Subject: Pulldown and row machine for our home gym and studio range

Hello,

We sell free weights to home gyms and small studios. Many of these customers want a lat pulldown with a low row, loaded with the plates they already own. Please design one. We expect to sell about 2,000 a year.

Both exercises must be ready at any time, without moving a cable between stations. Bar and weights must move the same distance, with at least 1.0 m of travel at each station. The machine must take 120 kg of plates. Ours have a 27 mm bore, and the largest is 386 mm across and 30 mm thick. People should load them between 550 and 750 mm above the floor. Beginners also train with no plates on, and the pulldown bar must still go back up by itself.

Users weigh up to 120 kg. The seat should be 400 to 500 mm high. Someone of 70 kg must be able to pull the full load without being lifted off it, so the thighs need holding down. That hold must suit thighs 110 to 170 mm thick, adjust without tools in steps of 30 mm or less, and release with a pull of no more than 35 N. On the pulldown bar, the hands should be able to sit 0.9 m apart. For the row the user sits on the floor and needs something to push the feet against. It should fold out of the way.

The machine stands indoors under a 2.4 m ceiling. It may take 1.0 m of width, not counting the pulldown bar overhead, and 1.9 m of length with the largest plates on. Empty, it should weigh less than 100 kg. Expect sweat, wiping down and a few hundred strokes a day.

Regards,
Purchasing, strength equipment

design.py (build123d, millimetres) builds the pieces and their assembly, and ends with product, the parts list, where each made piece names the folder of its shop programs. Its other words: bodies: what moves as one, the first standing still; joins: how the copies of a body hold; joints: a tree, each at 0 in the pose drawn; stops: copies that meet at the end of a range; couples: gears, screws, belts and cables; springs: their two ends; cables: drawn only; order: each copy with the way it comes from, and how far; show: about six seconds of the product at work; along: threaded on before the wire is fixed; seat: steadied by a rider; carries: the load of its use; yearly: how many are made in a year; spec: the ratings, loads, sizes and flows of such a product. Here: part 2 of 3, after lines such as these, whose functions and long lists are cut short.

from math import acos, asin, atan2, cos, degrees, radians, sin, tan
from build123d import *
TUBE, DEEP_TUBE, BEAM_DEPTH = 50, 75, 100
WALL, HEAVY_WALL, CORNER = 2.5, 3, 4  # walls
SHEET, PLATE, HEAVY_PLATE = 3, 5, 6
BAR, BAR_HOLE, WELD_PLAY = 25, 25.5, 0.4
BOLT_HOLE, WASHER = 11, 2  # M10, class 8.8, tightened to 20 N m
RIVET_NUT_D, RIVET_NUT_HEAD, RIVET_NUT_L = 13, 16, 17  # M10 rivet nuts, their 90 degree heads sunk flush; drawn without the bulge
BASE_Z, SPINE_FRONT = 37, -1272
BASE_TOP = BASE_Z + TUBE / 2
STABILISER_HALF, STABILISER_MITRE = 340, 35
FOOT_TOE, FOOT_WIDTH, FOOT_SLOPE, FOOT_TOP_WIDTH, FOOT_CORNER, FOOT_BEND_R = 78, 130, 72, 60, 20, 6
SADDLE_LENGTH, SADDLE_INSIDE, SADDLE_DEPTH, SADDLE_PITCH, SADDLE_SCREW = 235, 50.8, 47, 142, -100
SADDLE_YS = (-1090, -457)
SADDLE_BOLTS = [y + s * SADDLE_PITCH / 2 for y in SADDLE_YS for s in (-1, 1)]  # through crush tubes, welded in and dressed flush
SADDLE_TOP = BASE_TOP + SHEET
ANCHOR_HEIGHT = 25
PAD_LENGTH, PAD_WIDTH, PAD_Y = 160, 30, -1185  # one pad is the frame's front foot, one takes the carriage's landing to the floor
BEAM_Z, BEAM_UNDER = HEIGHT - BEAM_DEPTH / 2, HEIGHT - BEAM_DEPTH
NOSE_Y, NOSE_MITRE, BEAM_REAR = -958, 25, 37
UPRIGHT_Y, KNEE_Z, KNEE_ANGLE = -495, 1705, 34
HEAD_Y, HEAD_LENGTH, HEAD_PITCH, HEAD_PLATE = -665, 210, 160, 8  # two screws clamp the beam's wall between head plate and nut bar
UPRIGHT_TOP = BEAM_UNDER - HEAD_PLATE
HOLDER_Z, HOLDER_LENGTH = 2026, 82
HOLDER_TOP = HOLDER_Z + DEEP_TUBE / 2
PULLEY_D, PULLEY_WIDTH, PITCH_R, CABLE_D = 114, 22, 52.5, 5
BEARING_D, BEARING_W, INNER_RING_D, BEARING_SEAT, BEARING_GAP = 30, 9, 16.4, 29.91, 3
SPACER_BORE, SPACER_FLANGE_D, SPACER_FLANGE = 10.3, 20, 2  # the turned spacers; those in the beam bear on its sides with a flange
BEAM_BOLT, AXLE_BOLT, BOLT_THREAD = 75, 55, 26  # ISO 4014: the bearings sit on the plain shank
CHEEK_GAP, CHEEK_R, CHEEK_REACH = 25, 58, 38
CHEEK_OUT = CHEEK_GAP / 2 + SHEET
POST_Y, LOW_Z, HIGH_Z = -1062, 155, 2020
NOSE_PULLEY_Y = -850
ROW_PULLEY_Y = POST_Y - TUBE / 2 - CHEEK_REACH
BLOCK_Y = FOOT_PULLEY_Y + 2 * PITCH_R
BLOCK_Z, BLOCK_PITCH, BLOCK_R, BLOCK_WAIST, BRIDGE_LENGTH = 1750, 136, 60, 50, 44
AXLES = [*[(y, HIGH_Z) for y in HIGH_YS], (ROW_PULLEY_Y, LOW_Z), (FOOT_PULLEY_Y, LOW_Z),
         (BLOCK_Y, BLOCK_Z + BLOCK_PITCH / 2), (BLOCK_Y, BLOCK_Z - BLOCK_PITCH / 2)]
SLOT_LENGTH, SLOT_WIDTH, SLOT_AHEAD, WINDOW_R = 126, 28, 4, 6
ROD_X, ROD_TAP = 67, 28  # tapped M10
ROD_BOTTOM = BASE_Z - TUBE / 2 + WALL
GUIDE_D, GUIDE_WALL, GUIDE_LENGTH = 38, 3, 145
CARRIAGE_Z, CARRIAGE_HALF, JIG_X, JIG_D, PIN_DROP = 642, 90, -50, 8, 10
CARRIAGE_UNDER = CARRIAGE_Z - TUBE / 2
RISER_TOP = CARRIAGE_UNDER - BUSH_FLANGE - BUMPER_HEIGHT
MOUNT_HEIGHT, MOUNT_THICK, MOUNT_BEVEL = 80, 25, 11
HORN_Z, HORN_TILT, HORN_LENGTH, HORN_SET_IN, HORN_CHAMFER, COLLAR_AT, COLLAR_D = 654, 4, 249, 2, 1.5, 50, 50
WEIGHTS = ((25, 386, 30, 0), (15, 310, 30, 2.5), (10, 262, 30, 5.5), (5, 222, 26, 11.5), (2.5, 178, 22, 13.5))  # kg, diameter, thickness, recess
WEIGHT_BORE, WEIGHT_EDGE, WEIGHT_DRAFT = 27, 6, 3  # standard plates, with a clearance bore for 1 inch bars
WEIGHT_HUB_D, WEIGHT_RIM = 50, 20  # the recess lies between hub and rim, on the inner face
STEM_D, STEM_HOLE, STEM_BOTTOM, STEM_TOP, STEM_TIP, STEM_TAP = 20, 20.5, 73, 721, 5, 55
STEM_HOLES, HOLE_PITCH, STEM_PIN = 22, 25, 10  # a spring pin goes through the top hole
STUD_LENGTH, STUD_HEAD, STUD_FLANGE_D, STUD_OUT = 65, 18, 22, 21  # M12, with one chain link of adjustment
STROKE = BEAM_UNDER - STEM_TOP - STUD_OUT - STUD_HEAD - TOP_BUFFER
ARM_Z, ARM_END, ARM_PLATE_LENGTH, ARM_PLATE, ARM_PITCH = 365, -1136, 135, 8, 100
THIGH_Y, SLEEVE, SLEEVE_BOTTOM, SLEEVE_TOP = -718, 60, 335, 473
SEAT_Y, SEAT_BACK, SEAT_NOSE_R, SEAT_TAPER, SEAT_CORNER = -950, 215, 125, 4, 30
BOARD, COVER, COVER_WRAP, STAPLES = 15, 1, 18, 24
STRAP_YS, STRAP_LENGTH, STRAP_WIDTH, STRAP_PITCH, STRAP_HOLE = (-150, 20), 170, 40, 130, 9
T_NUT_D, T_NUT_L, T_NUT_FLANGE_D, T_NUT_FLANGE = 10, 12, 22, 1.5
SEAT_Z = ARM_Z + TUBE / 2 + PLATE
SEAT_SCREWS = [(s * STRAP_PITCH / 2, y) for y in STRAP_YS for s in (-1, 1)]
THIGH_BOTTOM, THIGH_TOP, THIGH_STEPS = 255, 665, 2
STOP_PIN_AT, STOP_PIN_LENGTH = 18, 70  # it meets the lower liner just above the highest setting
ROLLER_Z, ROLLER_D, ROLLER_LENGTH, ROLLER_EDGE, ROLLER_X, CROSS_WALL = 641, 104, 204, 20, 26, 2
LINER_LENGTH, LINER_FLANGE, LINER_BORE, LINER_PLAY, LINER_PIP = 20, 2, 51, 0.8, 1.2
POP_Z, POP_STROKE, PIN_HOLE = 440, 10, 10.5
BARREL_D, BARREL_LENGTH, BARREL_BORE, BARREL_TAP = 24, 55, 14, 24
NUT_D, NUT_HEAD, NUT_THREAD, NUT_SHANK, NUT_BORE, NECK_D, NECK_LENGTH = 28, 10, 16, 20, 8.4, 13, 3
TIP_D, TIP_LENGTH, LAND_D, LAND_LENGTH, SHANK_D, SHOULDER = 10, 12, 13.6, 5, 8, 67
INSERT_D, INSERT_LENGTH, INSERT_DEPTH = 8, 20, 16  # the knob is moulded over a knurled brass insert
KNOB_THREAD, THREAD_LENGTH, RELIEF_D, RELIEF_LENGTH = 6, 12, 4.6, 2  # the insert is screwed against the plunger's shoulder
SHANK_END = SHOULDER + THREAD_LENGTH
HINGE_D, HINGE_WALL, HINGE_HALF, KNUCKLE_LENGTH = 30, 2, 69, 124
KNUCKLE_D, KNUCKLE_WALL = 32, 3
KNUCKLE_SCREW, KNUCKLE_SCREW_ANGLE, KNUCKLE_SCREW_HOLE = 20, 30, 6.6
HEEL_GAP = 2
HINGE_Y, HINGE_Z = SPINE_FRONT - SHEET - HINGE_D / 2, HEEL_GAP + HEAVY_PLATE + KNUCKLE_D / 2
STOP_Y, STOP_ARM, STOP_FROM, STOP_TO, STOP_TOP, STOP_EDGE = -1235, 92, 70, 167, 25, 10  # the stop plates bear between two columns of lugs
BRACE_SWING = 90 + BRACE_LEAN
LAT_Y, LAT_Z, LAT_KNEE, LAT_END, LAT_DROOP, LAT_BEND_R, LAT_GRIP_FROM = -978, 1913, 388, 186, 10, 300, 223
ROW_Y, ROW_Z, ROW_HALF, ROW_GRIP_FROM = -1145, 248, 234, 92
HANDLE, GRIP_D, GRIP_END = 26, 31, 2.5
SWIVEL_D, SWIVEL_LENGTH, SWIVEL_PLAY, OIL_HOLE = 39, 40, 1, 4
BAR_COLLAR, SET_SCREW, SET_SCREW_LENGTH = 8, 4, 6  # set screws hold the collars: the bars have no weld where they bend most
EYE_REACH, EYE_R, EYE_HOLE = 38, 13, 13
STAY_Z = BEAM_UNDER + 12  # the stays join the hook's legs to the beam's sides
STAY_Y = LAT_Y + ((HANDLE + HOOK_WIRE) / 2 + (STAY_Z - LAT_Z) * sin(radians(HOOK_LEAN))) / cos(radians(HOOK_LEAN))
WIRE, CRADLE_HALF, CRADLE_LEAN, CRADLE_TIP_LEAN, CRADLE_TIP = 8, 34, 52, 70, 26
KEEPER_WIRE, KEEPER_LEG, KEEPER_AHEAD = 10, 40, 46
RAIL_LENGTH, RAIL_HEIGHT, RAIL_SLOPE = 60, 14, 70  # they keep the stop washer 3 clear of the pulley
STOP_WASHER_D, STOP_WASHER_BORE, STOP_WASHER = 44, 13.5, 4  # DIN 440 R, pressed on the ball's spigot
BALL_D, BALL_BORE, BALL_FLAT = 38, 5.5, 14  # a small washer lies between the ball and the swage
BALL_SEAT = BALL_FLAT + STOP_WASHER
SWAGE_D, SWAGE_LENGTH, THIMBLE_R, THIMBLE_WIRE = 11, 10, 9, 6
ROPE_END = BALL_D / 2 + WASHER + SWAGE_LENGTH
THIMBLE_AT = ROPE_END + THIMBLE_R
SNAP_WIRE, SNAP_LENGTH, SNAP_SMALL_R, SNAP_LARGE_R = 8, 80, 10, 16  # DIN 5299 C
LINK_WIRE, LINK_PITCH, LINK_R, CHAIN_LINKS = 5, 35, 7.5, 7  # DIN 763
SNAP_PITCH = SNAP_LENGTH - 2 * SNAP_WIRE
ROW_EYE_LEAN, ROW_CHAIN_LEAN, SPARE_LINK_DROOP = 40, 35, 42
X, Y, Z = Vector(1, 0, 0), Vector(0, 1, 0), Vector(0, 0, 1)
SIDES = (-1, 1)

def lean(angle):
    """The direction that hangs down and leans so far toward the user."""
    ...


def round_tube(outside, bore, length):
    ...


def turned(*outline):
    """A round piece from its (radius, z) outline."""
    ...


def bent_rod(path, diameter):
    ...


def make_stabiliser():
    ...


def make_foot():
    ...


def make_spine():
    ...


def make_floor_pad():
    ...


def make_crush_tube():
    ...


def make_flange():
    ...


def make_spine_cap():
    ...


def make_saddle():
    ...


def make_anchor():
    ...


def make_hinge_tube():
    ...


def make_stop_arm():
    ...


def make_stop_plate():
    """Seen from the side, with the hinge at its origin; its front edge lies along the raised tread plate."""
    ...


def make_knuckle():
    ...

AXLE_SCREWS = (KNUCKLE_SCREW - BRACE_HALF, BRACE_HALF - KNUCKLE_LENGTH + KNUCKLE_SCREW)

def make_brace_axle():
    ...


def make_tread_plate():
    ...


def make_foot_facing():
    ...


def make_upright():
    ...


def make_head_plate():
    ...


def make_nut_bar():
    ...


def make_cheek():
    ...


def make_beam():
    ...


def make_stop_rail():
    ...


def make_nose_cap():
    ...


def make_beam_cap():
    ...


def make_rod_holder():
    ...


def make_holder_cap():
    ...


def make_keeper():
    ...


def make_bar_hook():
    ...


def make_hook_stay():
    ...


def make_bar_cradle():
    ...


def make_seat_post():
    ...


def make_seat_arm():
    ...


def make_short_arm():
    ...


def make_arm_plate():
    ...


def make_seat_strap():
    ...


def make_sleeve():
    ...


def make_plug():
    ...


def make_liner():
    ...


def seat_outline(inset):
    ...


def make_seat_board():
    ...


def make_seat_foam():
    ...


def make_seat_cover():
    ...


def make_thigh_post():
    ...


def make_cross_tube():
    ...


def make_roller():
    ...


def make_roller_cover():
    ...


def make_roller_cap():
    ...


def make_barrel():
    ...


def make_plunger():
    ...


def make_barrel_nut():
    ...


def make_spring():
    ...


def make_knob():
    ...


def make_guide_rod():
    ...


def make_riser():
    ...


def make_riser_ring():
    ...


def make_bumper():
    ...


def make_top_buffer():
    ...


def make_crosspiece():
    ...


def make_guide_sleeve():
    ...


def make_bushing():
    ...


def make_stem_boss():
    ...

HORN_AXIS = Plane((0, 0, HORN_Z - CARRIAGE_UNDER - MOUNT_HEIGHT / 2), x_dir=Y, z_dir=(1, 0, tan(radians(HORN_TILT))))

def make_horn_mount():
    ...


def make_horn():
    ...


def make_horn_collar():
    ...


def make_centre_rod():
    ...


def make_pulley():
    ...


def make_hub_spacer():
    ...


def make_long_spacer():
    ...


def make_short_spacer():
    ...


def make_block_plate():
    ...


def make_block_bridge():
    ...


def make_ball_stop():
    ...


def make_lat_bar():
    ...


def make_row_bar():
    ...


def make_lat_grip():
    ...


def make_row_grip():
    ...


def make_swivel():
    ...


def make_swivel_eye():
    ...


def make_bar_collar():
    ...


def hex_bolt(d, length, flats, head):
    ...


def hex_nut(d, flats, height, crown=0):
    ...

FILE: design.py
def make_set_screw():
    return turned((0, 0), (SET_SCREW / 2, 0), (SET_SCREW / 2, -SET_SCREW_LENGTH), (0, -SET_SCREW_LENGTH))


def make_knob_insert():
    bore, outside = KNOB_THREAD / 2, INSERT_D / 2
    return turned((bore, 0), (outside, 0), (outside, INSERT_LENGTH), (0, INSERT_LENGTH), (0, INSERT_DEPTH), (bore, INSERT_DEPTH))

def make_weight(size):
    _, diameter, thickness, recess = WEIGHTS[size]
    with BuildPart() as weight:
        with BuildSketch(Plane.XY.offset(thickness / 2)):
            Circle(diameter / 2)
        extrude(amount=thickness / 2, both=True, taper=WEIGHT_DRAFT)
        rims = weight.edges().filter_by(GeomType.CIRCLE).sort_by(Axis.Z)
        fillet([rims[0], rims[-1]], WEIGHT_EDGE)
        if recess:
            add(round_tube(diameter - 2 * WEIGHT_RIM, WEIGHT_HUB_D, recess), mode=Mode.SUBTRACT)
        Hole(WEIGHT_BORE / 2)
        chamfer([edge for edge in weight.edges().filter_by(GeomType.CIRCLE) if edge.radius < WEIGHT_BORE / 2 + 1], HORN_CHAMFER)
    return weight.part


def make_rivet_nut():
    body, head = RIVET_NUT_D / 2, RIVET_NUT_HEAD / 2
    return turned((5, 0), (head, 0), (body, head - body), (body, RIVET_NUT_L), (5, RIVET_NUT_L))


def make_button_screw():
    return turned((0, -12), (3, -12), (3, 0), (5.25, 0), (5.25, 1), (2.2, 3.3), (0, 3.3))


def make_t_nut():
    barrel, flange = T_NUT_D / 2, T_NUT_FLANGE_D / 2
    return turned((4, 0), (4, -T_NUT_L), (barrel, -T_NUT_L), (barrel, -T_NUT_FLANGE), (flange, -T_NUT_FLANGE), (flange, 0))


def make_staple():
    crown, leg, wire = 12, 8, 0.6
    with BuildPart() as staple:
        with BuildSketch(Plane.XZ):
            with Locations((0, leg)):
                Rectangle(crown, leg + wire, align=(Align.CENTER, Align.MAX))
                Rectangle(crown - 2 * wire, leg, align=(Align.CENTER, Align.MAX), mode=Mode.SUBTRACT)
        extrude(amount=wire, both=True)
    return staple.part


def make_cable_stud():
    with BuildPart() as stud:
        add(hex_bolt(12, STUD_LENGTH, 19, STUD_HEAD))
        with Locations((0, 0, STUD_HEAD - 1)):
            Cylinder(STUD_FLANGE_D / 2, 2)
    return stud.part


def make_cable_eye():
    """Its ring lies in the xz plane, below the middle of the ball."""
    with BuildPart() as eye:
        with Locations((0, 0, -BALL_D / 2 - WASHER)):
            Cylinder(SWAGE_D / 2, SWAGE_LENGTH + 1, align=(Align.CENTER, Align.CENTER, Align.MAX))
        with Locations((0, 0, -THIMBLE_AT)):
            Torus(THIMBLE_R, THIMBLE_WIRE / 2, rotation=(90, 0, 0))
    return eye.part


def loop_path(wire, inside, small, large):
    """A closed link in the xz plane, from the inside of one end at the origin up to the inside of the other."""
    z0, z1 = small - wire / 2, inside - large + wire / 2
    flare = asin((large - small) / (z1 - z0))
    a, b = (small * cos(flare), z0 - small * sin(flare)), (large * cos(flare), z1 - large * sin(flare))
    with BuildLine(Plane.XZ) as path:
        Line(a, b)
        ThreePointArc(b, (0, z1 + large), (-b[0], b[1]))
        Line((-b[0], b[1]), (-a[0], a[1]))
        ThreePointArc((-a[0], a[1]), (0, z0 - small), a)
    return path.edges().sort_by(Axis.X)


def make_snap_hook():
    return bent_rod(Wire(loop_path(SNAP_WIRE, SNAP_PITCH, SNAP_SMALL_R, SNAP_LARGE_R)[:-1]), SNAP_WIRE)


def make_snap_gate():
    return bent_rod(loop_path(SNAP_WIRE, SNAP_PITCH, SNAP_SMALL_R, SNAP_LARGE_R)[-1], SNAP_WIRE - 1)


def make_chain_link():
    return bent_rod(Wire(loop_path(LINK_WIRE, LINK_PITCH, LINK_R, LINK_R)), LINK_WIRE)


# Places

def at(point, z=Z, x=None):
    """The place that puts a piece's origin on the point, with its z and x axes along these directions."""
    return Location(Plane(point, x_dir=x or (Y if abs(z.X) > 0.5 else X), z_dir=z))


def hung(point, way, across):
    """The place of a link that runs from the point along way, lying across the machine or in its middle plane."""
    return at(point, way, X if across else X.cross(way))


def side(s):
    return Rot(0, 0, 90 - 90 * s)


HINGE = Vector(0, HINGE_Y, HINGE_Z)
SCREW_WAY = -lean(KNUCKLE_SCREW_ANGLE)
FOOT_X = (STABILISER_HALF + BASE_Z * tan(radians(STABILISER_MITRE))
          + (FOOT_BEND_R + PLATE) * tan(radians(90 - STABILISER_MITRE) / 2))
POP = Vector(0, THIGH_Y + SLEEVE / 2, POP_Z)
MOUNTS = [side(s) * Pos(CARRIAGE_HALF, 0, CARRIAGE_UNDER + MOUNT_HEIGHT / 2) for s in SIDES]
HORNS = [mount * HORN_AXIS.location for mount in MOUNTS]
WEIGHT_PLACES = [[horn * Pos(0, (BAR - WEIGHT_BORE) / 2, COLLAR_AT + PLATE + sum(weight[2] for weight in WEIGHTS[:size])) for horn in HORNS]
                 for size in range(len(WEIGHTS))]
STUD = Vector(0, 0, STEM_TOP + STUD_OUT)
HEM = (Pos(0, SEAT_Y, SEAT_Z - COVER) * seat_outline(COVER_WRAP / 2)).wire()

# The lat bar lies in its hooks, with its swivel turned toward the cable's eye.
LAT, LAT_BALL = Vector(0, LAT_Y, LAT_Z), Vector(0, NOSE_PULLEY_Y - PITCH_R, BEAM_UNDER - RAIL_HEIGHT - BALL_SEAT)
LAT_THIMBLE = LAT_BALL - Z * THIMBLE_AT
EYE_BEARS, THIMBLE_BEARS = EYE_HOLE / 2 - 0.8, THIMBLE_R - THIMBLE_WIRE / 2
SPAN, TETHER = LAT_THIMBLE - LAT, THIMBLE_BEARS + SNAP_PITCH + EYE_BEARS
LAT_EYE_LEAN = degrees(acos((SPAN.length ** 2 + EYE_REACH ** 2 - TETHER ** 2) / (2 * SPAN.length * EYE_REACH)) - atan2(SPAN.Z, SPAN.Y)) - 90
LAT_EYE = LAT + lean(LAT_EYE_LEAN) * EYE_REACH
LAT_WAY = (LAT_EYE - LAT_THIMBLE).normalized()
# The row bar lies in its cradle, on a snap hook, two links and a second hook.
KEEPER = Vector(0, ROW_PULLEY_Y - KEEPER_AHEAD, LOW_Z - PITCH_R)
ROW, ROW_BALL = Vector(0, ROW_Y, ROW_Z), KEEPER - Y * (KEEPER_WIRE / 2 + BALL_SEAT)
ROW_WAY = lean(ROW_CHAIN_LEAN)
ROW_CHAIN = ROW + lean(ROW_EYE_LEAN) * EYE_REACH + ROW_WAY * EYE_BEARS
BARS = [(LAT, LAT_EYE_LEAN), (ROW, ROW_EYE_LEAN)]
COLLARS = [at(p + X * s * (SWIVEL_LENGTH / 2 + SWIVEL_PLAY), X * s) for p, _ in BARS for s in SIDES]

# The anchor chain stands under the floating block's rear leg.
ANCHOR = Vector(0, BLOCK_Y + PITCH_R, BASE_TOP + ANCHOR_HEIGHT)
CHAIN_FOOT = ANCHOR + Z * EYE_BEARS
CHAIN_TOP = CHAIN_FOOT + Z * (SNAP_PITCH + CHAIN_LINKS * LINK_PITCH)
TAIL = CHAIN_TOP + Z * (SNAP_PITCH + THIMBLE_BEARS + THIMBLE_AT)
SNAPS = [hung(LAT_THIMBLE + LAT_WAY * THIMBLE_BEARS, LAT_WAY, True), hung(ROW_CHAIN, ROW_WAY, True),
         hung(ROW_BALL - Y * (THIMBLE_AT + THIMBLE_BEARS), -Y, False),
         hung(CHAIN_FOOT + Z * SNAP_PITCH, -Z, False), hung(CHAIN_TOP, Z, False)]
LINKS = [*[hung(ROW_CHAIN + ROW_WAY * (SNAP_PITCH + k * LINK_PITCH), ROW_WAY, k % 2) for k in range(2)],
         *[hung(CHAIN_FOOT + Z * (SNAP_PITCH + k * LINK_PITCH), Z, k % 2 == 0) for k in range(CHAIN_LINKS)],
         hung(CHAIN_FOOT + Z * (SNAP_LARGE_R - SNAP_WIRE / 2) + lean(90 - SPARE_LINK_DROOP / 2) * (SNAP_LARGE_R - LINK_WIRE),
              lean(90 - SPARE_LINK_DROOP), True)]

# M10 bolts with a washer at each end and a locknut: the middle of the grip, the way the head faces, the grip
BOLTS = [*[(Vector(0, y, z), X, TUBE + 2 * SPACER_FLANGE) for y, z in AXLES[:4]],
         *[(Vector(0, y, BASE_Z), X, SADDLE_INSIDE + 2 * SHEET) for y in SADDLE_BOLTS],
         *[(Vector(s * ROD_X, 0, BASE_Z), -Y, TUBE + 2 * HEAVY_PLATE) for s in SIDES],
         *[(Vector(0, y, z), X, 2 * CHEEK_OUT) for y, z in AXLES[4:]],
         *[(Vector(0, UPRIGHT_Y, ARM_Z + s * ARM_PITCH / 2), -Y, DEEP_TUBE + 2 * ARM_PLATE) for s in SIDES]]
BOLT_COUNTS = {"Beam bolt": 4, "Saddle bolt": 4, "Base bolt": 2, "Axle bolt": 4, "Arm bolt": 2}
BOLT_NAMES = [f"{name}-{k + 1}" for name, count in BOLT_COUNTS.items() for k in range(count)]
HEADS = [at(p + way * (grip / 2 + WASHER), way) for p, way, grip in BOLTS]
BEARINGS = [at((s * BEARING_GAP / 2, y, z), X * s) for y, z in AXLES for s in SIDES]
BALLS = [Pos(LAT_BALL), at(ROW_BALL, Y)]
# M10 screws with one washer: the face they bear on, the way the head faces
SCREWS = [*[(Vector(0, y + SADDLE_SCREW, SADDLE_TOP), Z) for y in SADDLE_YS],
          *[(Vector(0, HEAD_Y + s * HEAD_PITCH / 2, UPRIGHT_TOP), -Z) for s in SIDES],
          *[(Vector(s * ROD_X, 0, HOLDER_TOP), Z) for s in SIDES]]


def copies(piece, places):
    return [place * piece for place in places]


if __name__ == "__main__":
    assembly = Compound(children=[
        Pos(0, 0, BASE_Z) * make_spine(),  # Spine-1
        *copies(make_crush_tube(), [at((-TUBE / 2, y, BASE_Z), X) for y in SADDLE_BOLTS]),  # Crush tube

        *copies(make_flange(), [at((0, s * TUBE / 2, BASE_Z), Y * s) for s in SIDES]),  # Flange
        at((0, SPINE_FRONT, BASE_Z), -Y) * make_spine_cap(),  # Spine cap-1
        at(HINGE - X * HINGE_HALF, X) * make_hinge_tube(),  # Hinge tube-1
        *copies(make_stop_arm(), [at((s * TUBE / 2, STOP_Y, BASE_Z), X * s) for s in SIDES]),  # Stop arm
        *copies(make_stop_plate(), [at(HINGE + X * (s * (TUBE / 2 + STOP_ARM) - (s < 0) * HEAVY_PLATE), X) for s in SIDES]),  # Stop plate
        at(ANCHOR + Y * PLATE / 2, -Y) * make_anchor(),  # Anchor-1
        Pos(0, 0, BASE_Z) * make_stabiliser(),  # Stabiliser-1
        *copies(make_foot(), [side(s) * Pos(FOOT_X, 0, 0) for s in SIDES]),  # Foot
        *copies(make_floor_pad(), [at((0, PAD_Y, 0), Z, Y), Pos(0, 0, 0)]),  # Floor pad
        Pos(0, HINGE_Y, HEEL_GAP) * make_tread_plate(),  # Tread plate-1
        Pos(0, HINGE_Y, 0) * make_foot_facing(),  # Foot facing-1
        *copies(make_knuckle(), [at(HINGE + X * (z - KNUCKLE_SCREW), X, SCREW_WAY) for z in AXLE_SCREWS]),  # Knuckle
        at(HINGE, X, SCREW_WAY) * make_brace_axle(),  # Brace axle-1
        *copies(make_button_screw(), [at(HINGE + X * z + SCREW_WAY * (KNUCKLE_D / 2), SCREW_WAY) for z in AXLE_SCREWS]),  # Knuckle screw
        *copies(make_saddle(), [Pos(0, y, BASE_TOP) for y in SADDLE_YS]),  # Saddle
        Pos(0, UPRIGHT_Y, SADDLE_TOP) * make_upright(),  # Upright-1
        at((0, HEAD_Y, UPRIGHT_TOP), Z, Y) * make_head_plate(),  # Head plate-1
        *copies(make_cheek(), [at((s * CHEEK_GAP / 2, y, z), X * s, Y * t) for (y, z), t in zip(AXLES[4:], (1, -1)) for s in SIDES]),  # Cheek
        Pos(0, 0, BEAM_Z) * make_beam(),  # Beam-1
        at((0, HEAD_Y, BEAM_UNDER + WALL), Z, Y) * make_nut_bar(),  # Nut bar-1
        *copies(make_stop_rail(), [at((s * SLOT_WIDTH / 2, LAT_BALL.Y, BEAM_UNDER), X * s, -Y * s) for s in SIDES]),  # Stop rail
        at((0, NOSE_Y, BEAM_Z), lean(90 - NOSE_MITRE)) * make_nose_cap(),  # Nose cap-1
        at((0, BEAM_REAR, BEAM_Z), Y) * make_beam_cap(),  # Beam cap-1
        *copies(make_rod_holder(), [side(s) * Pos(TUBE / 2, 0, HOLDER_Z) for s in SIDES]),  # Rod holder
        *copies(make_holder_cap(), [at((s * (TUBE / 2 + HOLDER_LENGTH), 0, HOLDER_Z), X * s) for s in SIDES]),  # Holder cap
        Pos(LAT) * make_bar_hook(),  # Bar hook-1
        *copies(make_hook_stay(), [at((s * TUBE / 2, STAY_Y, STAY_Z), X * s) for s in SIDES]),  # Hook stay
        at(KEEPER, -Y) * make_keeper(),  # Keeper-1
        Pos(0, POST_Y, SADDLE_TOP) * make_seat_post(),  # Seat post-1
        at((0, ARM_END, ARM_Z), Y) * make_seat_arm(),  # Seat arm-1
        Pos(0, THIGH_Y, SLEEVE_BOTTOM) * make_sleeve(),  # Sleeve-1
        at((0, THIGH_Y + SLEEVE / 2, ARM_Z), Y) * make_short_arm(),  # Short arm-1
        *copies(make_arm_plate(), [at((0, UPRIGHT_Y + s * DEEP_TUBE / 2, ARM_Z), Y * s, Z) for s in SIDES]),  # Arm plate
        *copies(make_seat_strap(), [Pos(0, SEAT_Y + y, SEAT_Z - PLATE) for y in STRAP_YS]),  # Seat strap
        Pos(ROW) * make_bar_cradle(),  # Bar cradle-1
        Pos(0, SEAT_Y, SEAT_Z) * make_seat_board(),  # Seat board-1
        Pos(0, SEAT_Y, SEAT_Z) * make_seat_foam(),  # Seat foam-1
        Pos(0, SEAT_Y, SEAT_Z) * make_seat_cover(),  # Seat cover-1
        *copies(make_staple(), [at(HEM @ (k / STAPLES), Z, HEM % (k / STAPLES)) for k in range(STAPLES)]),  # Staple
        *copies(make_t_nut(), [Pos(x, SEAT_Y + y, SEAT_Z + BOARD) for x, y in SEAT_SCREWS]),  # T-nut
        *copies(round_tube(16, 8.4, 1.6), [at((x, SEAT_Y + y, SEAT_Z - PLATE), -Z) for x, y in SEAT_SCREWS]),  # Seat washer
        *copies(hex_bolt(8, 20, 13, 5.3), [at((x, SEAT_Y + y, SEAT_Z - PLATE - 1.6), -Z) for x, y in SEAT_SCREWS]),  # Seat screw
        *copies(make_plug(), [at((0, ARM_END, ARM_Z), -Y), Pos(0, THIGH_Y, THIGH_TOP), at((0, THIGH_Y, THIGH_BOTTOM), -Z)]),  # Plug
        *copies(make_liner(), [at((0, THIGH_Y, SLEEVE_TOP), Z, -X), at((0, THIGH_Y, SLEEVE_BOTTOM), -Z)]),  # Liner
        Pos(0, THIGH_Y, THIGH_BOTTOM) * make_thigh_post(),  # Thigh post-1
        at((0, THIGH_Y - STOP_PIN_LENGTH / 2, THIGH_BOTTOM + STOP_PIN_AT), Y) * round_tube(STEM_PIN, 6, STOP_PIN_LENGTH),  # Stop pin-1
        at((-ROLLER_X - ROLLER_LENGTH, THIGH_Y, ROLLER_Z), X) * make_cross_tube(),  # Cross tube-1
        *copies(make_roller(), [at((s * ROLLER_X, THIGH_Y, ROLLER_Z), X * s) for s in SIDES]),  # Roller
        *copies(make_roller_cover(), [at((s * ROLLER_X, THIGH_Y, ROLLER_Z), X * s) for s in SIDES]),  # Roller cover
        *copies(make_roller_cap(), [at((s * (ROLLER_X + ROLLER_LENGTH), THIGH_Y, ROLLER_Z), X * s) for s in SIDES]),  # Roller cap
        at(POP, Y) * make_barrel(),  # Barrel-1
        at(POP, Y) * make_plunger(),  # Plunger-1
        at(POP + Y * LAND_LENGTH, Y) * make_spring(),  # Spring-1
        at(POP + Y * BARREL_LENGTH, Y) * make_barrel_nut(),  # Barrel nut-1
        at(POP + Y * SHOULDER, Y) * make_knob(),  # Knob-1
        at(POP + Y * SHOULDER, Y) * make_knob_insert(),  # Knob insert-1
        *copies(make_guide_rod(), [Pos(s * ROD_X, 0, ROD_BOTTOM) for s in SIDES]),  # Guide rod
        *copies(make_riser_ring(), [Pos(s * ROD_X, 0, z) for z in (BASE_TOP, RISER_TOP - PLATE) for s in SIDES]),  # Riser ring
        *copies(make_riser(), [Pos(s * ROD_X, 0, BASE_TOP + PLATE) for s in SIDES]),  # Riser
        *copies(make_bumper(), [Pos(s * ROD_X, 0, RISER_TOP) for s in SIDES]),  # Bumper
        Pos(0, 0, CARRIAGE_Z) * make_crosspiece(),  # Crosspiece-1
        *copies(make_guide_sleeve(), [Pos(s * ROD_X, 0, CARRIAGE_UNDER) for s in SIDES]),  # Guide sleeve
        *copies(make_bushing(), [at((s * ROD_X, 0, CARRIAGE_UNDER + z), way) for z, way in ((0, -Z), (GUIDE_LENGTH, Z)) for s in SIDES]),  # Bushing
        Pos(0, 0, CARRIAGE_Z + TUBE / 2) * make_stem_boss(),  # Stem boss-1
        *copies(make_horn_mount(), MOUNTS),  # Horn mount
        *copies(make_horn(), [horn * Pos(0, 0, HORN_SET_IN) for horn in HORNS]),  # Horn
        *copies(make_horn_collar(), [horn * Pos(0, 0, COLLAR_AT) for horn in HORNS]),  # Horn collar
        *copies(make_weight(0), WEIGHT_PLACES[0]),  # Weight A
        *copies(make_weight(1), WEIGHT_PLACES[1]),  # Weight B
        *copies(make_weight(2), WEIGHT_PLACES[2]),  # Weight C
        *copies(make_weight(3), WEIGHT_PLACES[3]),  # Weight D
        *copies(make_weight(4), WEIGHT_PLACES[4]),  # Weight E
        Pos(0, 0, STEM_BOTTOM) * make_centre_rod(),  # Centre rod-1
        at((0, -TUBE / 2, CARRIAGE_Z - PIN_DROP), Y) * round_tube(STEM_PIN, 6, TUBE),  # Spring pin-1
        Pos(0, 0, STEM_TOP) * hex_nut(12, 18, 10.8),  # Jam nut-1
        Pos(STUD) * make_cable_stud(),  # Cable stud-1
        Pos(STUD + Z * STUD_HEAD) * make_top_buffer(),  # Top buffer-1
        *copies(make_pulley(), [at((0, y, z), X) for y, z in AXLES]),  # Pulley
        *copies(round_tube(BEARING_D, INNER_RING_D + 0.2, BEARING_W), BEARINGS),  # Outer ring
        *copies(round_tube(INNER_RING_D, 10, BEARING_W), BEARINGS),  # Inner ring
        *copies(make_hub_spacer(), [at((-BEARING_GAP / 2, y, z), X) for y, z in AXLES]),  # Hub spacer
        *copies(make_long_spacer(), [place * Pos(0, 0, BEARING_W) for place in BEARINGS[:8]]),  # Long spacer
        *copies(make_short_spacer(), [place * Pos(0, 0, BEARING_W) for place in BEARINGS[8:]]),  # Short spacer
        *copies(make_block_plate(), [at((s * CHEEK_GAP / 2, BLOCK_Y, BLOCK_Z), X * s) for s in SIDES]),  # Block plate
        Pos(0, BLOCK_Y, BLOCK_Z - PLATE / 2) * make_block_bridge(),  # Block bridge-1
        *copies(make_ball_stop(), BALLS),  # Ball stop
        *copies(round_tube(STOP_WASHER_D, STOP_WASHER_BORE, STOP_WASHER), [ball * Pos(0, 0, BALL_FLAT) for ball in BALLS]),  # Stop washer
        *copies(round_tube(22, 6.6, WASHER), [ball * Pos(0, 0, -BALL_D / 2 - WASHER) for ball in BALLS]),  # Ball washer
        *copies(make_cable_eye(), [at(LAT_BALL, Z, Y), at(ROW_BALL, Y), Pos(TAIL)]),  # Cable eye
        *copies(make_snap_hook(), SNAPS),  # Snap hook
        *copies(make_snap_gate(), SNAPS),  # Snap gate
        *copies(make_chain_link(), LINKS),  # Chain link
        Pos(LAT) * make_lat_bar(),  # Lat bar-1
        *copies(make_lat_grip(), [Pos(LAT) * side(s) for s in SIDES]),  # Lat grip
        at(ROW - X * ROW_HALF, X) * make_row_bar(),  # Row bar-1
        *copies(make_row_grip(), [Pos(ROW) * side(s) for s in SIDES]),  # Row grip
        *copies(make_swivel(), [at(p - X * SWIVEL_LENGTH / 2, X, lean(a)) for p, a in BARS]),  # Swivel
        *copies(make_swivel_eye(), [at(p - X * PLATE / 2, X, lean(a)) for p, a in BARS]),  # Swivel eye
        *copies(make_bar_collar(), COLLARS),  # Bar collar
        *copies(make_set_screw(), [place * at((HANDLE / 2 + SET_SCREW_LENGTH, 0, BAR_COLLAR / 2), X) for place in COLLARS]),  # Set screw
        *copies(hex_bolt(10, BEAM_BOLT, 16, 6.4), HEADS[:4]),  # Beam bolt
        *copies(hex_bolt(10, 75, 16, 6.4), HEADS[4:8]),  # Saddle bolt
        *copies(hex_bolt(10, 80, 16, 6.4), HEADS[8:10]),  # Base bolt
        *copies(hex_bolt(10, AXLE_BOLT, 16, 6.4), HEADS[10:14]),  # Axle bolt
        *copies(hex_bolt(10, 110, 16, 6.4), HEADS[14:]),  # Arm bolt
        *copies(hex_nut(10, 16, 8.4, 3), [at(p - way * (grip / 2 + WASHER), -way) for p, way, grip in BOLTS]),  # Locknut
        *copies(round_tube(20, 10.5, WASHER), [*[at(p + way * s * grip / 2, way * s) for p, way, grip in BOLTS for s in SIDES], *[at(*s) for s in SCREWS]]),  # Washer

        *copies(hex_bolt(10, 25, 16, 6.4), [at(p + way * WASHER, way) for p, way in SCREWS]),  # Screw
        *copies(make_rivet_nut(), [at((0, y + SADDLE_SCREW, BASE_TOP), -Z) for y in SADDLE_YS]),  # Rivet nut
    ])

# The product

# Threads along a piece's z: male, diameter, pitch, from, to
THREADS = {"Centre rod": (False, 12, 1.75, STEM_TOP - STEM_BOTTOM, STEM_TOP - STEM_BOTTOM - STEM_TAP), "Cable stud": (True, 12, 1.75, 0, -STUD_LENGTH),
           "Barrel": (False, NUT_THREAD, 2, BARREL_LENGTH, BARREL_LENGTH - BARREL_TAP), "Barrel nut": (True, NUT_THREAD, 2, -NECK_LENGTH, -NUT_SHANK),
           "Plunger": (True, KNOB_THREAD, 1, SHANK_END, SHOULDER + RELIEF_LENGTH), "Knob insert": (False, KNOB_THREAD, 1, 0, INSERT_DEPTH),
           "Beam bolt": (True, 10, 1.5, BOLT_THREAD - BEAM_BOLT, -BEAM_BOLT), "Axle bolt": (True, 10, 1.5, BOLT_THREAD - AXLE_BOLT, -AXLE_BOLT),
           "Rivet nut": (False, 10, 1.5, 0, RIVET_NUT_L), "T-nut": (False, 8, 1.25, 0, -T_NUT_L)}


def threads(name):
    return {"threads": [{"male": male, "d": d, "pitch": pitch, "from": [0, 0, start], "to": [0, 0, end]}
                        for male, d, pitch, start, end in [THREADS[name]]]} if name in THREADS else {}


def made(material, finish, *names):
    return {name: {"folder": name.lower().replace(" ", "_"), "material": material, "finish": finish, **threads(name)} for name in names}


def bought(finish, names):
    return {name: {"bought": what, "finish": finish, **threads(name)} for name, what in names.items()}


def n(name, *numbers):
    return [f"{name}-{k}" for k in numbers]


def joined(how, first, *others):
    return [[first, other, how] for other in others]


def put(names, way=None, travel=100):
    return {"put": [names] if isinstance(names, str) else names, **({"from": way, "travel": travel} if way else {})}


def group(name, first, *steps):
    return {"group": name, "steps": [put(first), *steps]}


def bolted(*numbers):
    """Washer and bolt from one side, washer and locknut from the other."""
    way = BOLTS[numbers[0] - 1][1]
    return [put([f"Washer-{2 * k}" for k in numbers], way, 20), put([BOLT_NAMES[k - 1] for k in numbers], way, BOLTS[numbers[0] - 1][2] + 30),
            put([f"Washer-{2 * k - 1}" for k in numbers], -way, 30), put(n("Locknut", *numbers), -way, 30)]


def screwed(*numbers):
    way = SCREWS[numbers[0] - 1][1]
    return [put([f"Washer-{2 * len(BOLTS) + k}" for k in numbers], way, 20), put(n("Screw", *numbers), way, 30)]

def spacers(name, *numbers):
    return [put([f"{name}-{2 * k - 1}" for k in numbers], -X, 30), put([f"{name}-{2 * k}" for k in numbers], X, 30)]


def beam_pulley(k, *path):
    """The pulley goes up through its slot; the bolt, with one spacer on it, finds its bore, and the other spacer slides over the bolt's end."""
    washer, bolt, *nut_side = bolted(k)
    return [{"put": [f"@pulley {k}"], "path": path}, put(f"Long spacer-{2 * k}", X, 30), washer, bolt, put(f"Long spacer-{2 * k - 1}", -X, 40), *nut_side]


def bar_steps(name, k):
    return [{"put": n("Bar collar", 2 * k - 1, 2 * k), "along": f"{name} bar-1"}, put(n("Set screw", 2 * k - 1, 2 * k), Y, 20),
            {"put": n(f"{name} grip", 1, 2), "along": f"{name} bar-1"}]


def over(body, k, *angles, turn=1):
    """The cable's way round pulley k, by angles from +y toward +z; turn is 1 if they rise."""
    y, z = AXLES[k - 1]
    return [[body, [0, y + PITCH_R * cos(radians(a)), z + PITCH_R * sin(radians(a))], [0, -turn * sin(radians(a)), turn * cos(radians(a))]] for a in angles]


def hinge(name, on, moves, point, **more):
    return {"name": name, "type": "hinge", "on": on, "moves": moves, "at": point, "axis": X, **more}


def slide(name, moves, point, axis, low, high, **more):
    return {"name": name, "type": "slide", "on": "frame", "moves": moves, "at": point, "axis": axis, "range": [low, high], **more}


def clipped(k, large):
    """With its gate held open, a snap hook is turned nose first through the eye at one of its ends."""
    hook = Plane(SNAPS[k - 1])
    centre = SNAP_PITCH - SNAP_LARGE_R + SNAP_WIRE / 2 if large else SNAP_SMALL_R - SNAP_WIRE / 2
    return {**put(f"Snap hook-{k}", -hook.z_dir if large else hook.z_dir, 60),
            "turn": {"at": hook.origin + hook.z_dir * centre, "axis": hook.y_dir, "angle": -120 if large else 109}}


def threaded(*names):
    return [{"put": [name], "in_place": "threaded"} for name in names]


def bearing(k):
    return [f"Outer ring-{k}", f"Inner ring-{k}"]


def pulled(mm):
    """A pulldown, with the turn of the high cable's pulleys."""
    turns = {f"pulley {k}": degrees(way * mm / PITCH_R) for k, way in ((1, 1), (2, 1), (3, 1), (4, 1), (7, -1))}
    return {"move": {"pulldown": mm, **turns}, "seconds": 1.1}


STEEL, GREY, BLACK = "mild steel S235", "#3f444f paint", "#26282d plastic"
WEIGHT_NAMES = [f"Weight {letter}" for letter in "ABCDE"]
PULLEYS = range(1, len(AXLES) + 1)
RATED, THIGH_LOAD = 1450, 750  # N: the pull that lifts the carriage with 135 kg of plates; the same, less a 70 kg user
# Thimble, snap hook and swivel, as the lat bar is lifted over the hooks' tips until it hangs plumb
UNHOOK = [{"thimble": a, "snap": b, "swivel": c} for a, b, c in ((-23, 6, -15), (-49, 23, 10), (-54, 28, 70), (-19, 11, 90), (0, 62, 105))]
THIGH_HIGH = SLEEVE_BOTTOM - LINER_FLANGE - THIGH_BOTTOM - STOP_PIN_AT - STEM_PIN / 2
THIGH_LOW = SLEEVE_TOP + LINER_FLANGE - ROLLER_Z + ROLLER_D / 2 - ROLLER_EDGE + (ROLLER_EDGE ** 2 - (ROLLER_X + ROLLER_EDGE - SLEEVE / 2) ** 2) ** 0.5

product = {
    "name": "Plate-loaded lat pulldown and low row machine",
    "yearly": 2000,
    "pieces": {
        **made(STEEL, GREY, "Spine", "Crush tube", "Flange", "Spine cap", "Hinge tube", "Stop arm", "Stop plate", "Anchor", "Stabiliser", "Foot", "Floor pad", "Knuckle",
               "Saddle", "Upright", "Cheek", "Beam", "Nut bar", "Stop rail", "Nose cap", "Beam cap", "Rod holder", "Holder cap",
               "Seat post", "Seat arm", "Sleeve", "Short arm", "Arm plate", "Seat strap", "Thigh post", "Cross tube", "Barrel",
               "Riser ring", "Riser", "Crosspiece", "Guide sleeve", "Stem boss", "Horn mount", "Block plate", "Block bridge",
               "Swivel", "Swivel eye", "Bar collar"),
        **made("structural steel S355", GREY, "Lat bar", "Row bar", "Tread plate", "Head plate", "Bar hook", "Hook stay", "Bar cradle", "Keeper"),
        **made(STEEL, "zinc steel", "Brace axle", "Short spacer"),
        **made("free-cutting steel 11SMnPb30", "zinc steel", "Hub spacer", "Long spacer"),
        **made("steel C45", "chrome", "Guide rod", "Centre rod"),
        **made("steel C45", "zinc steel", "Plunger"),
        **made("stainless steel 304", "stainless steel", "Horn", "Horn collar", "Spring"),
        **made("aluminium 6061-T6", "#c0281e paint", "Barrel nut"),
        **made("PA6-GF30", BLACK, "Pulley"),
        **made("PA6", BLACK, "Bushing", "Liner", "Knob"),
        **made("PP", "#3a3e48 plastic", "Roller cap"),
        **made("TPE", "#3a3e48 plastic", "Plug"),
        **made("rubber", "black rubber", "Bumper", "Foot facing", "Ball stop", "Top buffer"),  # the first two 60, the others 90 Shore A
        **made("rubber", "#34373f rubber", "Lat grip", "Row grip"),  # a lat grip is moulded straight and bends on the bar
        **made("foam", "#34373f plastic", "Roller", "Seat foam"),
        **made("leather", "#34373f plastic", "Seat cover", "Roller cover"),  # sewn vinyl leathercloth
        **made("plywood", "plywood", "Seat board"),
        # Screws without a locknut, the barrel nut and the knob go in with thread-locking compound, which isn't listed as a join
        **bought("blackened steel", {"Beam bolt": f"hexagon bolt ISO 4014 M10 x {BEAM_BOLT}", "Axle bolt": f"hexagon bolt ISO 4014 M10 x {AXLE_BOLT}",
                                     "Saddle bolt": "ISO4017 M10x75", "Base bolt": "ISO4017 M10x80",
                                     "Set screw": "ISO4026 M4x6", "Arm bolt": "ISO4017 M10x110", "Screw": "ISO4017 M10x25",
                                     "Locknut": "ISO7040 M10", "Washer": "ISO7089 M10", "Seat screw": "ISO4017 M8x20", "Seat washer": "ISO7089 M8",
                                     "Knuckle screw": "ISO7380 M6x12", "Spring pin": "spring pin ISO 8752 10 x 50",
                                     "Stop pin": f"spring pin ISO 8752 10 x {STOP_PIN_LENGTH}"}),
        **bought("zinc steel", {"Jam nut": "ISO4032 M12", "Outer ring": "BEARING 6200", "Inner ring": "BEARING 6200",
                                "Snap hook": "snap hook DIN 5299 C 8 x 80", "Snap gate": "snap hook DIN 5299 C 8 x 80",
                                "Chain link": "chain DIN 763 5 x 35", "Cable eye": "swaged eye for 5 mm wire rope",
                                "Ball washer": "washer DIN 440 R 6.6 x 22 x 2", "Cable stud": "M12 swivel bolt, swaged on 5 mm wire rope",
                                "Stop washer": "washer DIN 440 R 13.5 x 44 x 4", "Rivet nut": "countersunk rivet nut M10", "T-nut": "T-nut M8",
                                "Staple": "upholstery staple 12 x 8"}),
        **bought("brass", {"Knob insert": f"blind knurled moulding insert M6, {INSERT_D} x {INSERT_LENGTH}"}),
        **{name: {"bought": f"standard weight plate {kg} kg", "finish": "#33363d paint", "material": "cast iron", "grams": 1000 * kg}
           for name, (kg, *_) in zip(WEIGHT_NAMES, WEIGHTS)},
    },
    "bodies": {
        "frame": ["Spine-1"],
        "carriage": ["Crosspiece-1", "Stem boss-1", "Centre rod-1", "Jam nut-1", "Cable stud-1", "Top buffer-1", "Spring pin-1", *n("Bushing", 1, 2, 3, 4),
                     *[c for p in ("Guide sleeve", "Horn mount", "Horn", "Horn collar", *WEIGHT_NAMES) for c in n(p, 1, 2)]],
        "block": ["Block bridge-1", *n("Block plate", 1, 2), *n("Inner ring", 13, 14, 15, 16), *n("Hub spacer", 7, 8), *n("Short spacer", 5, 6, 7, 8),
                  *n("Axle bolt", 3, 4), *n("Locknut", 13, 14), *n("Washer", 25, 26, 27, 28)],
        **{f"pulley {k}": [f"Pulley-{k}", *n("Outer ring", 2 * k - 1, 2 * k)] for k in PULLEYS},
        "brace": ["Tread plate-1", "Foot facing-1", "Brace axle-1", *n("Knuckle", 1, 2), *n("Knuckle screw", 1, 2)],
        "thigh rest": ["Thigh post-1", "Stop pin-1", "Cross tube-1", *n("Roller", 1, 2), *n("Roller cover", 1, 2), *n("Roller cap", 1, 2), *n("Plug", 2, 3)],
        "pop pin": ["Plunger-1", "Knob-1", "Knob insert-1"],
        "lat ball": ["Ball stop-1", "Stop washer-1"], "lat eye": ["Ball washer-1", "Cable eye-1"],
        "lat snap": ["Snap hook-1", "Snap gate-1"], "lat swivel": ["Swivel-1", "Swivel eye-1"],
        "lat bar": ["Lat bar-1", *n("Lat grip", 1, 2), *n("Bar collar", 1, 2), *n("Set screw", 1, 2)],
        "row ball": ["Ball stop-2", "Stop washer-2"],
        "row end": ["Ball washer-2", "Cable eye-2", *n("Snap hook", 2, 3), *n("Snap gate", 2, 3), *n("Chain link", 1, 2), "Swivel-2", "Swivel eye-2"],
        "row bar": ["Row bar-1", *n("Row grip", 1, 2), *n("Bar collar", 3, 4), *n("Set screw", 3, 4)],
    },
    "joins": [  # MIG welds; the stainless horns take 309L wire and are masked for the coat
        *joined("weld", "Spine-1", "Flange-1", "Spine cap-1", "Anchor-1", "Floor pad-1", *n("Crush tube", 1, 2, 3, 4)),
        *joined("weld", "Spine cap-1", "Hinge tube-1"), *joined("weld", "Spine-1", *n("Stop arm", 1, 2)),
        *[[f"Stop arm-{k}", f"Stop plate-{k}", "weld"] for k in (1, 2)], *joined("weld", "Stabiliser-1", "Floor pad-2", *n("Foot", 1, 2)),
        *joined("weld", "Tread plate-1", *n("Knuckle", 1, 2)), *joined("weld", "Upright-1", "Saddle-2", "Head plate-1", *n("Cheek", 3, 4)),
        *joined("weld", "Beam-1", "Nose cap-1", "Beam cap-1", "Bar hook-1", "Nut bar-1", *n("Stop rail", 1, 2), *n("Rod holder", 1, 2), *n("Hook stay", 1, 2)),
        *joined("weld", "Bar hook-1", *n("Hook stay", 1, 2)),
        *joined("weld", "Seat post-1", "Saddle-1", "Seat arm-1", "Bar cradle-1", *n("Cheek", 1, 2)), *joined("weld", "Keeper-1", *n("Cheek", 1, 2)),
        *joined("weld", "Seat arm-1", "Sleeve-1", *n("Seat strap", 1, 2)), *joined("weld", "Sleeve-1", "Short arm-1", "Barrel-1"),
        *joined("weld", "Short arm-1", "Arm plate-1"), *joined("weld", "Thigh post-1", "Cross tube-1"),
        *joined("weld", "Crosspiece-1", "Stem boss-1", *n("Guide sleeve", 1, 2), *n("Horn mount", 1, 2)),
        *joined("weld", "Block bridge-1", *n("Block plate", 1, 2)), *[[f"Riser-{k}", f"Riser ring-{j}", "weld"] for k in (1, 2) for j in (k, k + 2)],
        *[[f"{a}-{k}", f"{b}-{k}", "weld"] for k in (1, 2) for a, b in (
            ("Rod holder", "Holder cap"), ("Horn mount", "Horn"), ("Horn", "Horn collar"), ("Swivel", "Swivel eye"))],
        *joined("crimp", "Spine-1", *n("Rivet nut", 1, 2)), *joined("overmould", "Knob-1", "Knob insert-1"),
        *[[f"Ball stop-{k}", f"Stop washer-{k}", "press"] for k in (1, 2)],
        *joined("press", "Seat arm-1", "Plug-1"), *joined("press", "Thigh post-1", "Stop pin-1", *n("Plug", 2, 3)), *joined("snap", "Sleeve-1", *n("Liner", 1, 2)),
        *joined("press", "Cross tube-1", *n("Roller", 1, 2)), *joined("snap", "Cross tube-1", *n("Roller cap", 1, 2)),
        *joined("press", "Seat board-1", *n("T-nut", 1, 2, 3, 4)),
        *joined("snap", "Guide sleeve-1", *n("Bushing", 1, 3)), *joined("snap", "Guide sleeve-2", *n("Bushing", 2, 4)),
        *joined("press", "Spring pin-1", "Crosspiece-1", "Centre rod-1"),
        *joined("press", "Lat bar-1", *n("Lat grip", 1, 2)), *joined("press", "Row bar-1", *n("Row grip", 1, 2)),
        *[[f"Pulley-{k}", ring, "press"] for k in PULLEYS for ring in n("Outer ring", 2 * k - 1, 2 * k)], *joined("glue", "Seat board-1", "Seat foam-1"),
        *joined("glue", "Tread plate-1", "Foot facing-1"), *joined("rests", "Top buffer-1", "Cable stud-1"),
        *[[f"{name}-{k}", f"Horn-{k}", "rests"] for name in WEIGHT_NAMES for k in (1, 2)],
        *[[f"Bumper-{k}", f"Riser ring-{k + 2}", "rests"] for k in (1, 2)], *[[f"Riser ring-{k}", "Stabiliser-1", "rests"] for k in (1, 2)],
        *[[a, b, "linked"] for run in (["Swivel eye-2", "Snap hook-2", *n("Chain link", 1, 2), "Snap hook-3", "Cable eye-2"],
                                       ["Anchor-1", "Snap hook-4", *n("Chain link", *range(3, 10)), "Snap hook-5", "Cable eye-3"],
                                       ["Snap hook-4", "Chain link-10"]) for a, b in zip(run, run[1:])],
    ],
    "joints": [
        slide("lift", "carriage", [0, 0, CARRIAGE_Z], Z, 0, STROKE),
        # Both bars and the block hang on cables and swing every way
        slide("pulldown", "lat ball", LAT_BALL, -Z, 0, STROKE, slack=True, after=UNHOOK[-1]),
        hinge("thimble", "lat ball", "lat eye", LAT_BALL, slack=True, after={"pulldown": 400}),
        hinge("snap", "lat eye", "lat snap", LAT_THIMBLE, slack=True),
        hinge("swivel", "lat snap", "lat swivel", LAT_EYE, slack=True, after={"pulldown": 400}),
        hinge("spin", "lat swivel", "lat bar", LAT, slack=True),
        slide("row", "row ball", ROW_BALL, -lean(-CRADLE_TIP_LEAN), 0, STROKE, slack=True),
        hinge("row thimble", "row ball", "row end", ROW_BALL, slack=True, after={"row": 400}),
        hinge("row spin", "row end", "row bar", ROW),
        slide("float", "block", [0, BLOCK_Y, BLOCK_Z], -Z, 0, STROKE / 2, slack=True),
        *[hinge(f"pulley {k}", "block" if k > 6 else "frame", f"pulley {k}", [0, *AXLES[k - 1]]) for k in PULLEYS],
        {**hinge("brace", "frame", "brace", HINGE, range=[0, BRACE_SWING], holds_by="hand"), "axis": -X},
        slide("pop pin", "pop pin", POP, Y, 0, POP_STROKE),
        # The pin locks the post at five holes; below them it sinks until the rollers land, and above them its stop pin meets the lower liner.
        slide("thigh height", "thigh rest", [0, THIGH_Y, POP_Z], Z, THIGH_LOW, THIGH_HIGH,
              after={"pop pin": POP_STROKE}, holds_by=["Plunger-1", "Thigh post-1"]),
    ],
    "stops": [{"joint": "pulldown", "at": 0, "between": ["Bushing-1", "Bumper-1"]}, {"joint": "pulldown", "at": STROKE, "between": ["Top buffer-1", "Beam-1"]},
              {"joint": "thigh height", "at": THIGH_LOW, "between": ["Roller cover-1", "Liner-1"]},
              {"joint": "thigh height", "at": THIGH_HIGH, "between": ["Stop pin-1", "Liner-2"]},
              {"joint": "pulldown", "at": 0, "between": ["Stop washer-1", "Stop rail-1"]}, {"joint": "row", "at": 0, "between": ["Stop washer-2", "Keeper-1"]},
              {"joint": "brace", "at": BRACE_SWING, "between": ["Tread plate-1", "Stop plate-1"]},
              {"joint": "pop pin", "at": 0, "between": ["Plunger-1", "Sleeve-1"]}, {"joint": "pop pin", "at": POP_STROKE, "between": ["Plunger-1", "Barrel nut-1"]}],
    "couples": [{"follows": "float", "drive": "row", "ratio": 0.5, "cable": True}, {"follows": "lift", "drive": "float", "ratio": 2, "cable": True},
                {"follows": "lift", "drive": "pulldown", "ratio": 1, "cable": True}],
    "springs": [{"copy": "Spring-1", "from": ["pop pin", POP + Y * LAND_LENGTH], "to": ["frame", POP + Y * (BARREL_LENGTH - NUT_SHANK)]}],
    "cables": [
        {"d": CABLE_D, "finish": "black plastic", "through": [
            ["lat eye", LAT_BALL - Z * ROPE_END, Z], ["lat ball", LAT_BALL, Z], *over("frame", 1, 180, 90, turn=-1), *over("frame", 2, 90, 0, turn=-1),
            *over("block", 7, 180, 270, 360), *over("frame", 3, 180, 90, turn=-1), *over("frame", 4, 90, 0, turn=-1), ["carriage", STUD + Z * STUD_HEAD, -Z]]},
        {"d": CABLE_D, "finish": "black plastic", "through": [
            ["row end", ROW_BALL - Y * ROPE_END, Y], ["row ball", ROW_BALL, Y], *over("frame", 5, 270), *over("frame", 6, 270, 360),
            *over("block", 8, 180, 90, 0, turn=-1), ["frame", TAIL - Z * ROPE_END, -Z]]}],
    "order": [  # each weldment is coated before its rivet nuts and plastics go on
        group("stabiliser", "Stabiliser-1", put("Foot-1", -X), put("Foot-2", X), put("Floor pad-2", -Z)),
        group("spine", "Spine-1", put("Flange-1", Y), put("Spine cap-1", -Y), put("Hinge tube-1", -Y), put("Stop arm-1", -X), put("Stop arm-2", X), put("Stop plate-1", -X), put("Stop plate-2", X), put("Anchor-1", Z),
              put("Floor pad-1", -Z), put(n("Crush tube", 1, 2, 3, 4), X), put(n("Rivet nut", 1, 2), Z)),
        group("brace", "Tread plate-1", put(n("Knuckle", 1, 2), Z), put("Foot facing-1", -Z)),
        *[group(f"roller {k}", f"Roller-{k}", put(f"Roller cover-{k}", X * s, 220)) for k, s in enumerate(SIDES, 1)],
        group("thigh rest", "Thigh post-1", put("Cross tube-1", X, 300), put("Plug-2", Z), put("Plug-3", -Z),
              put("@roller 1", -X, 220), put("@roller 2", X, 220), put("Roller cap-1", -X), put("Roller cap-2", X)),
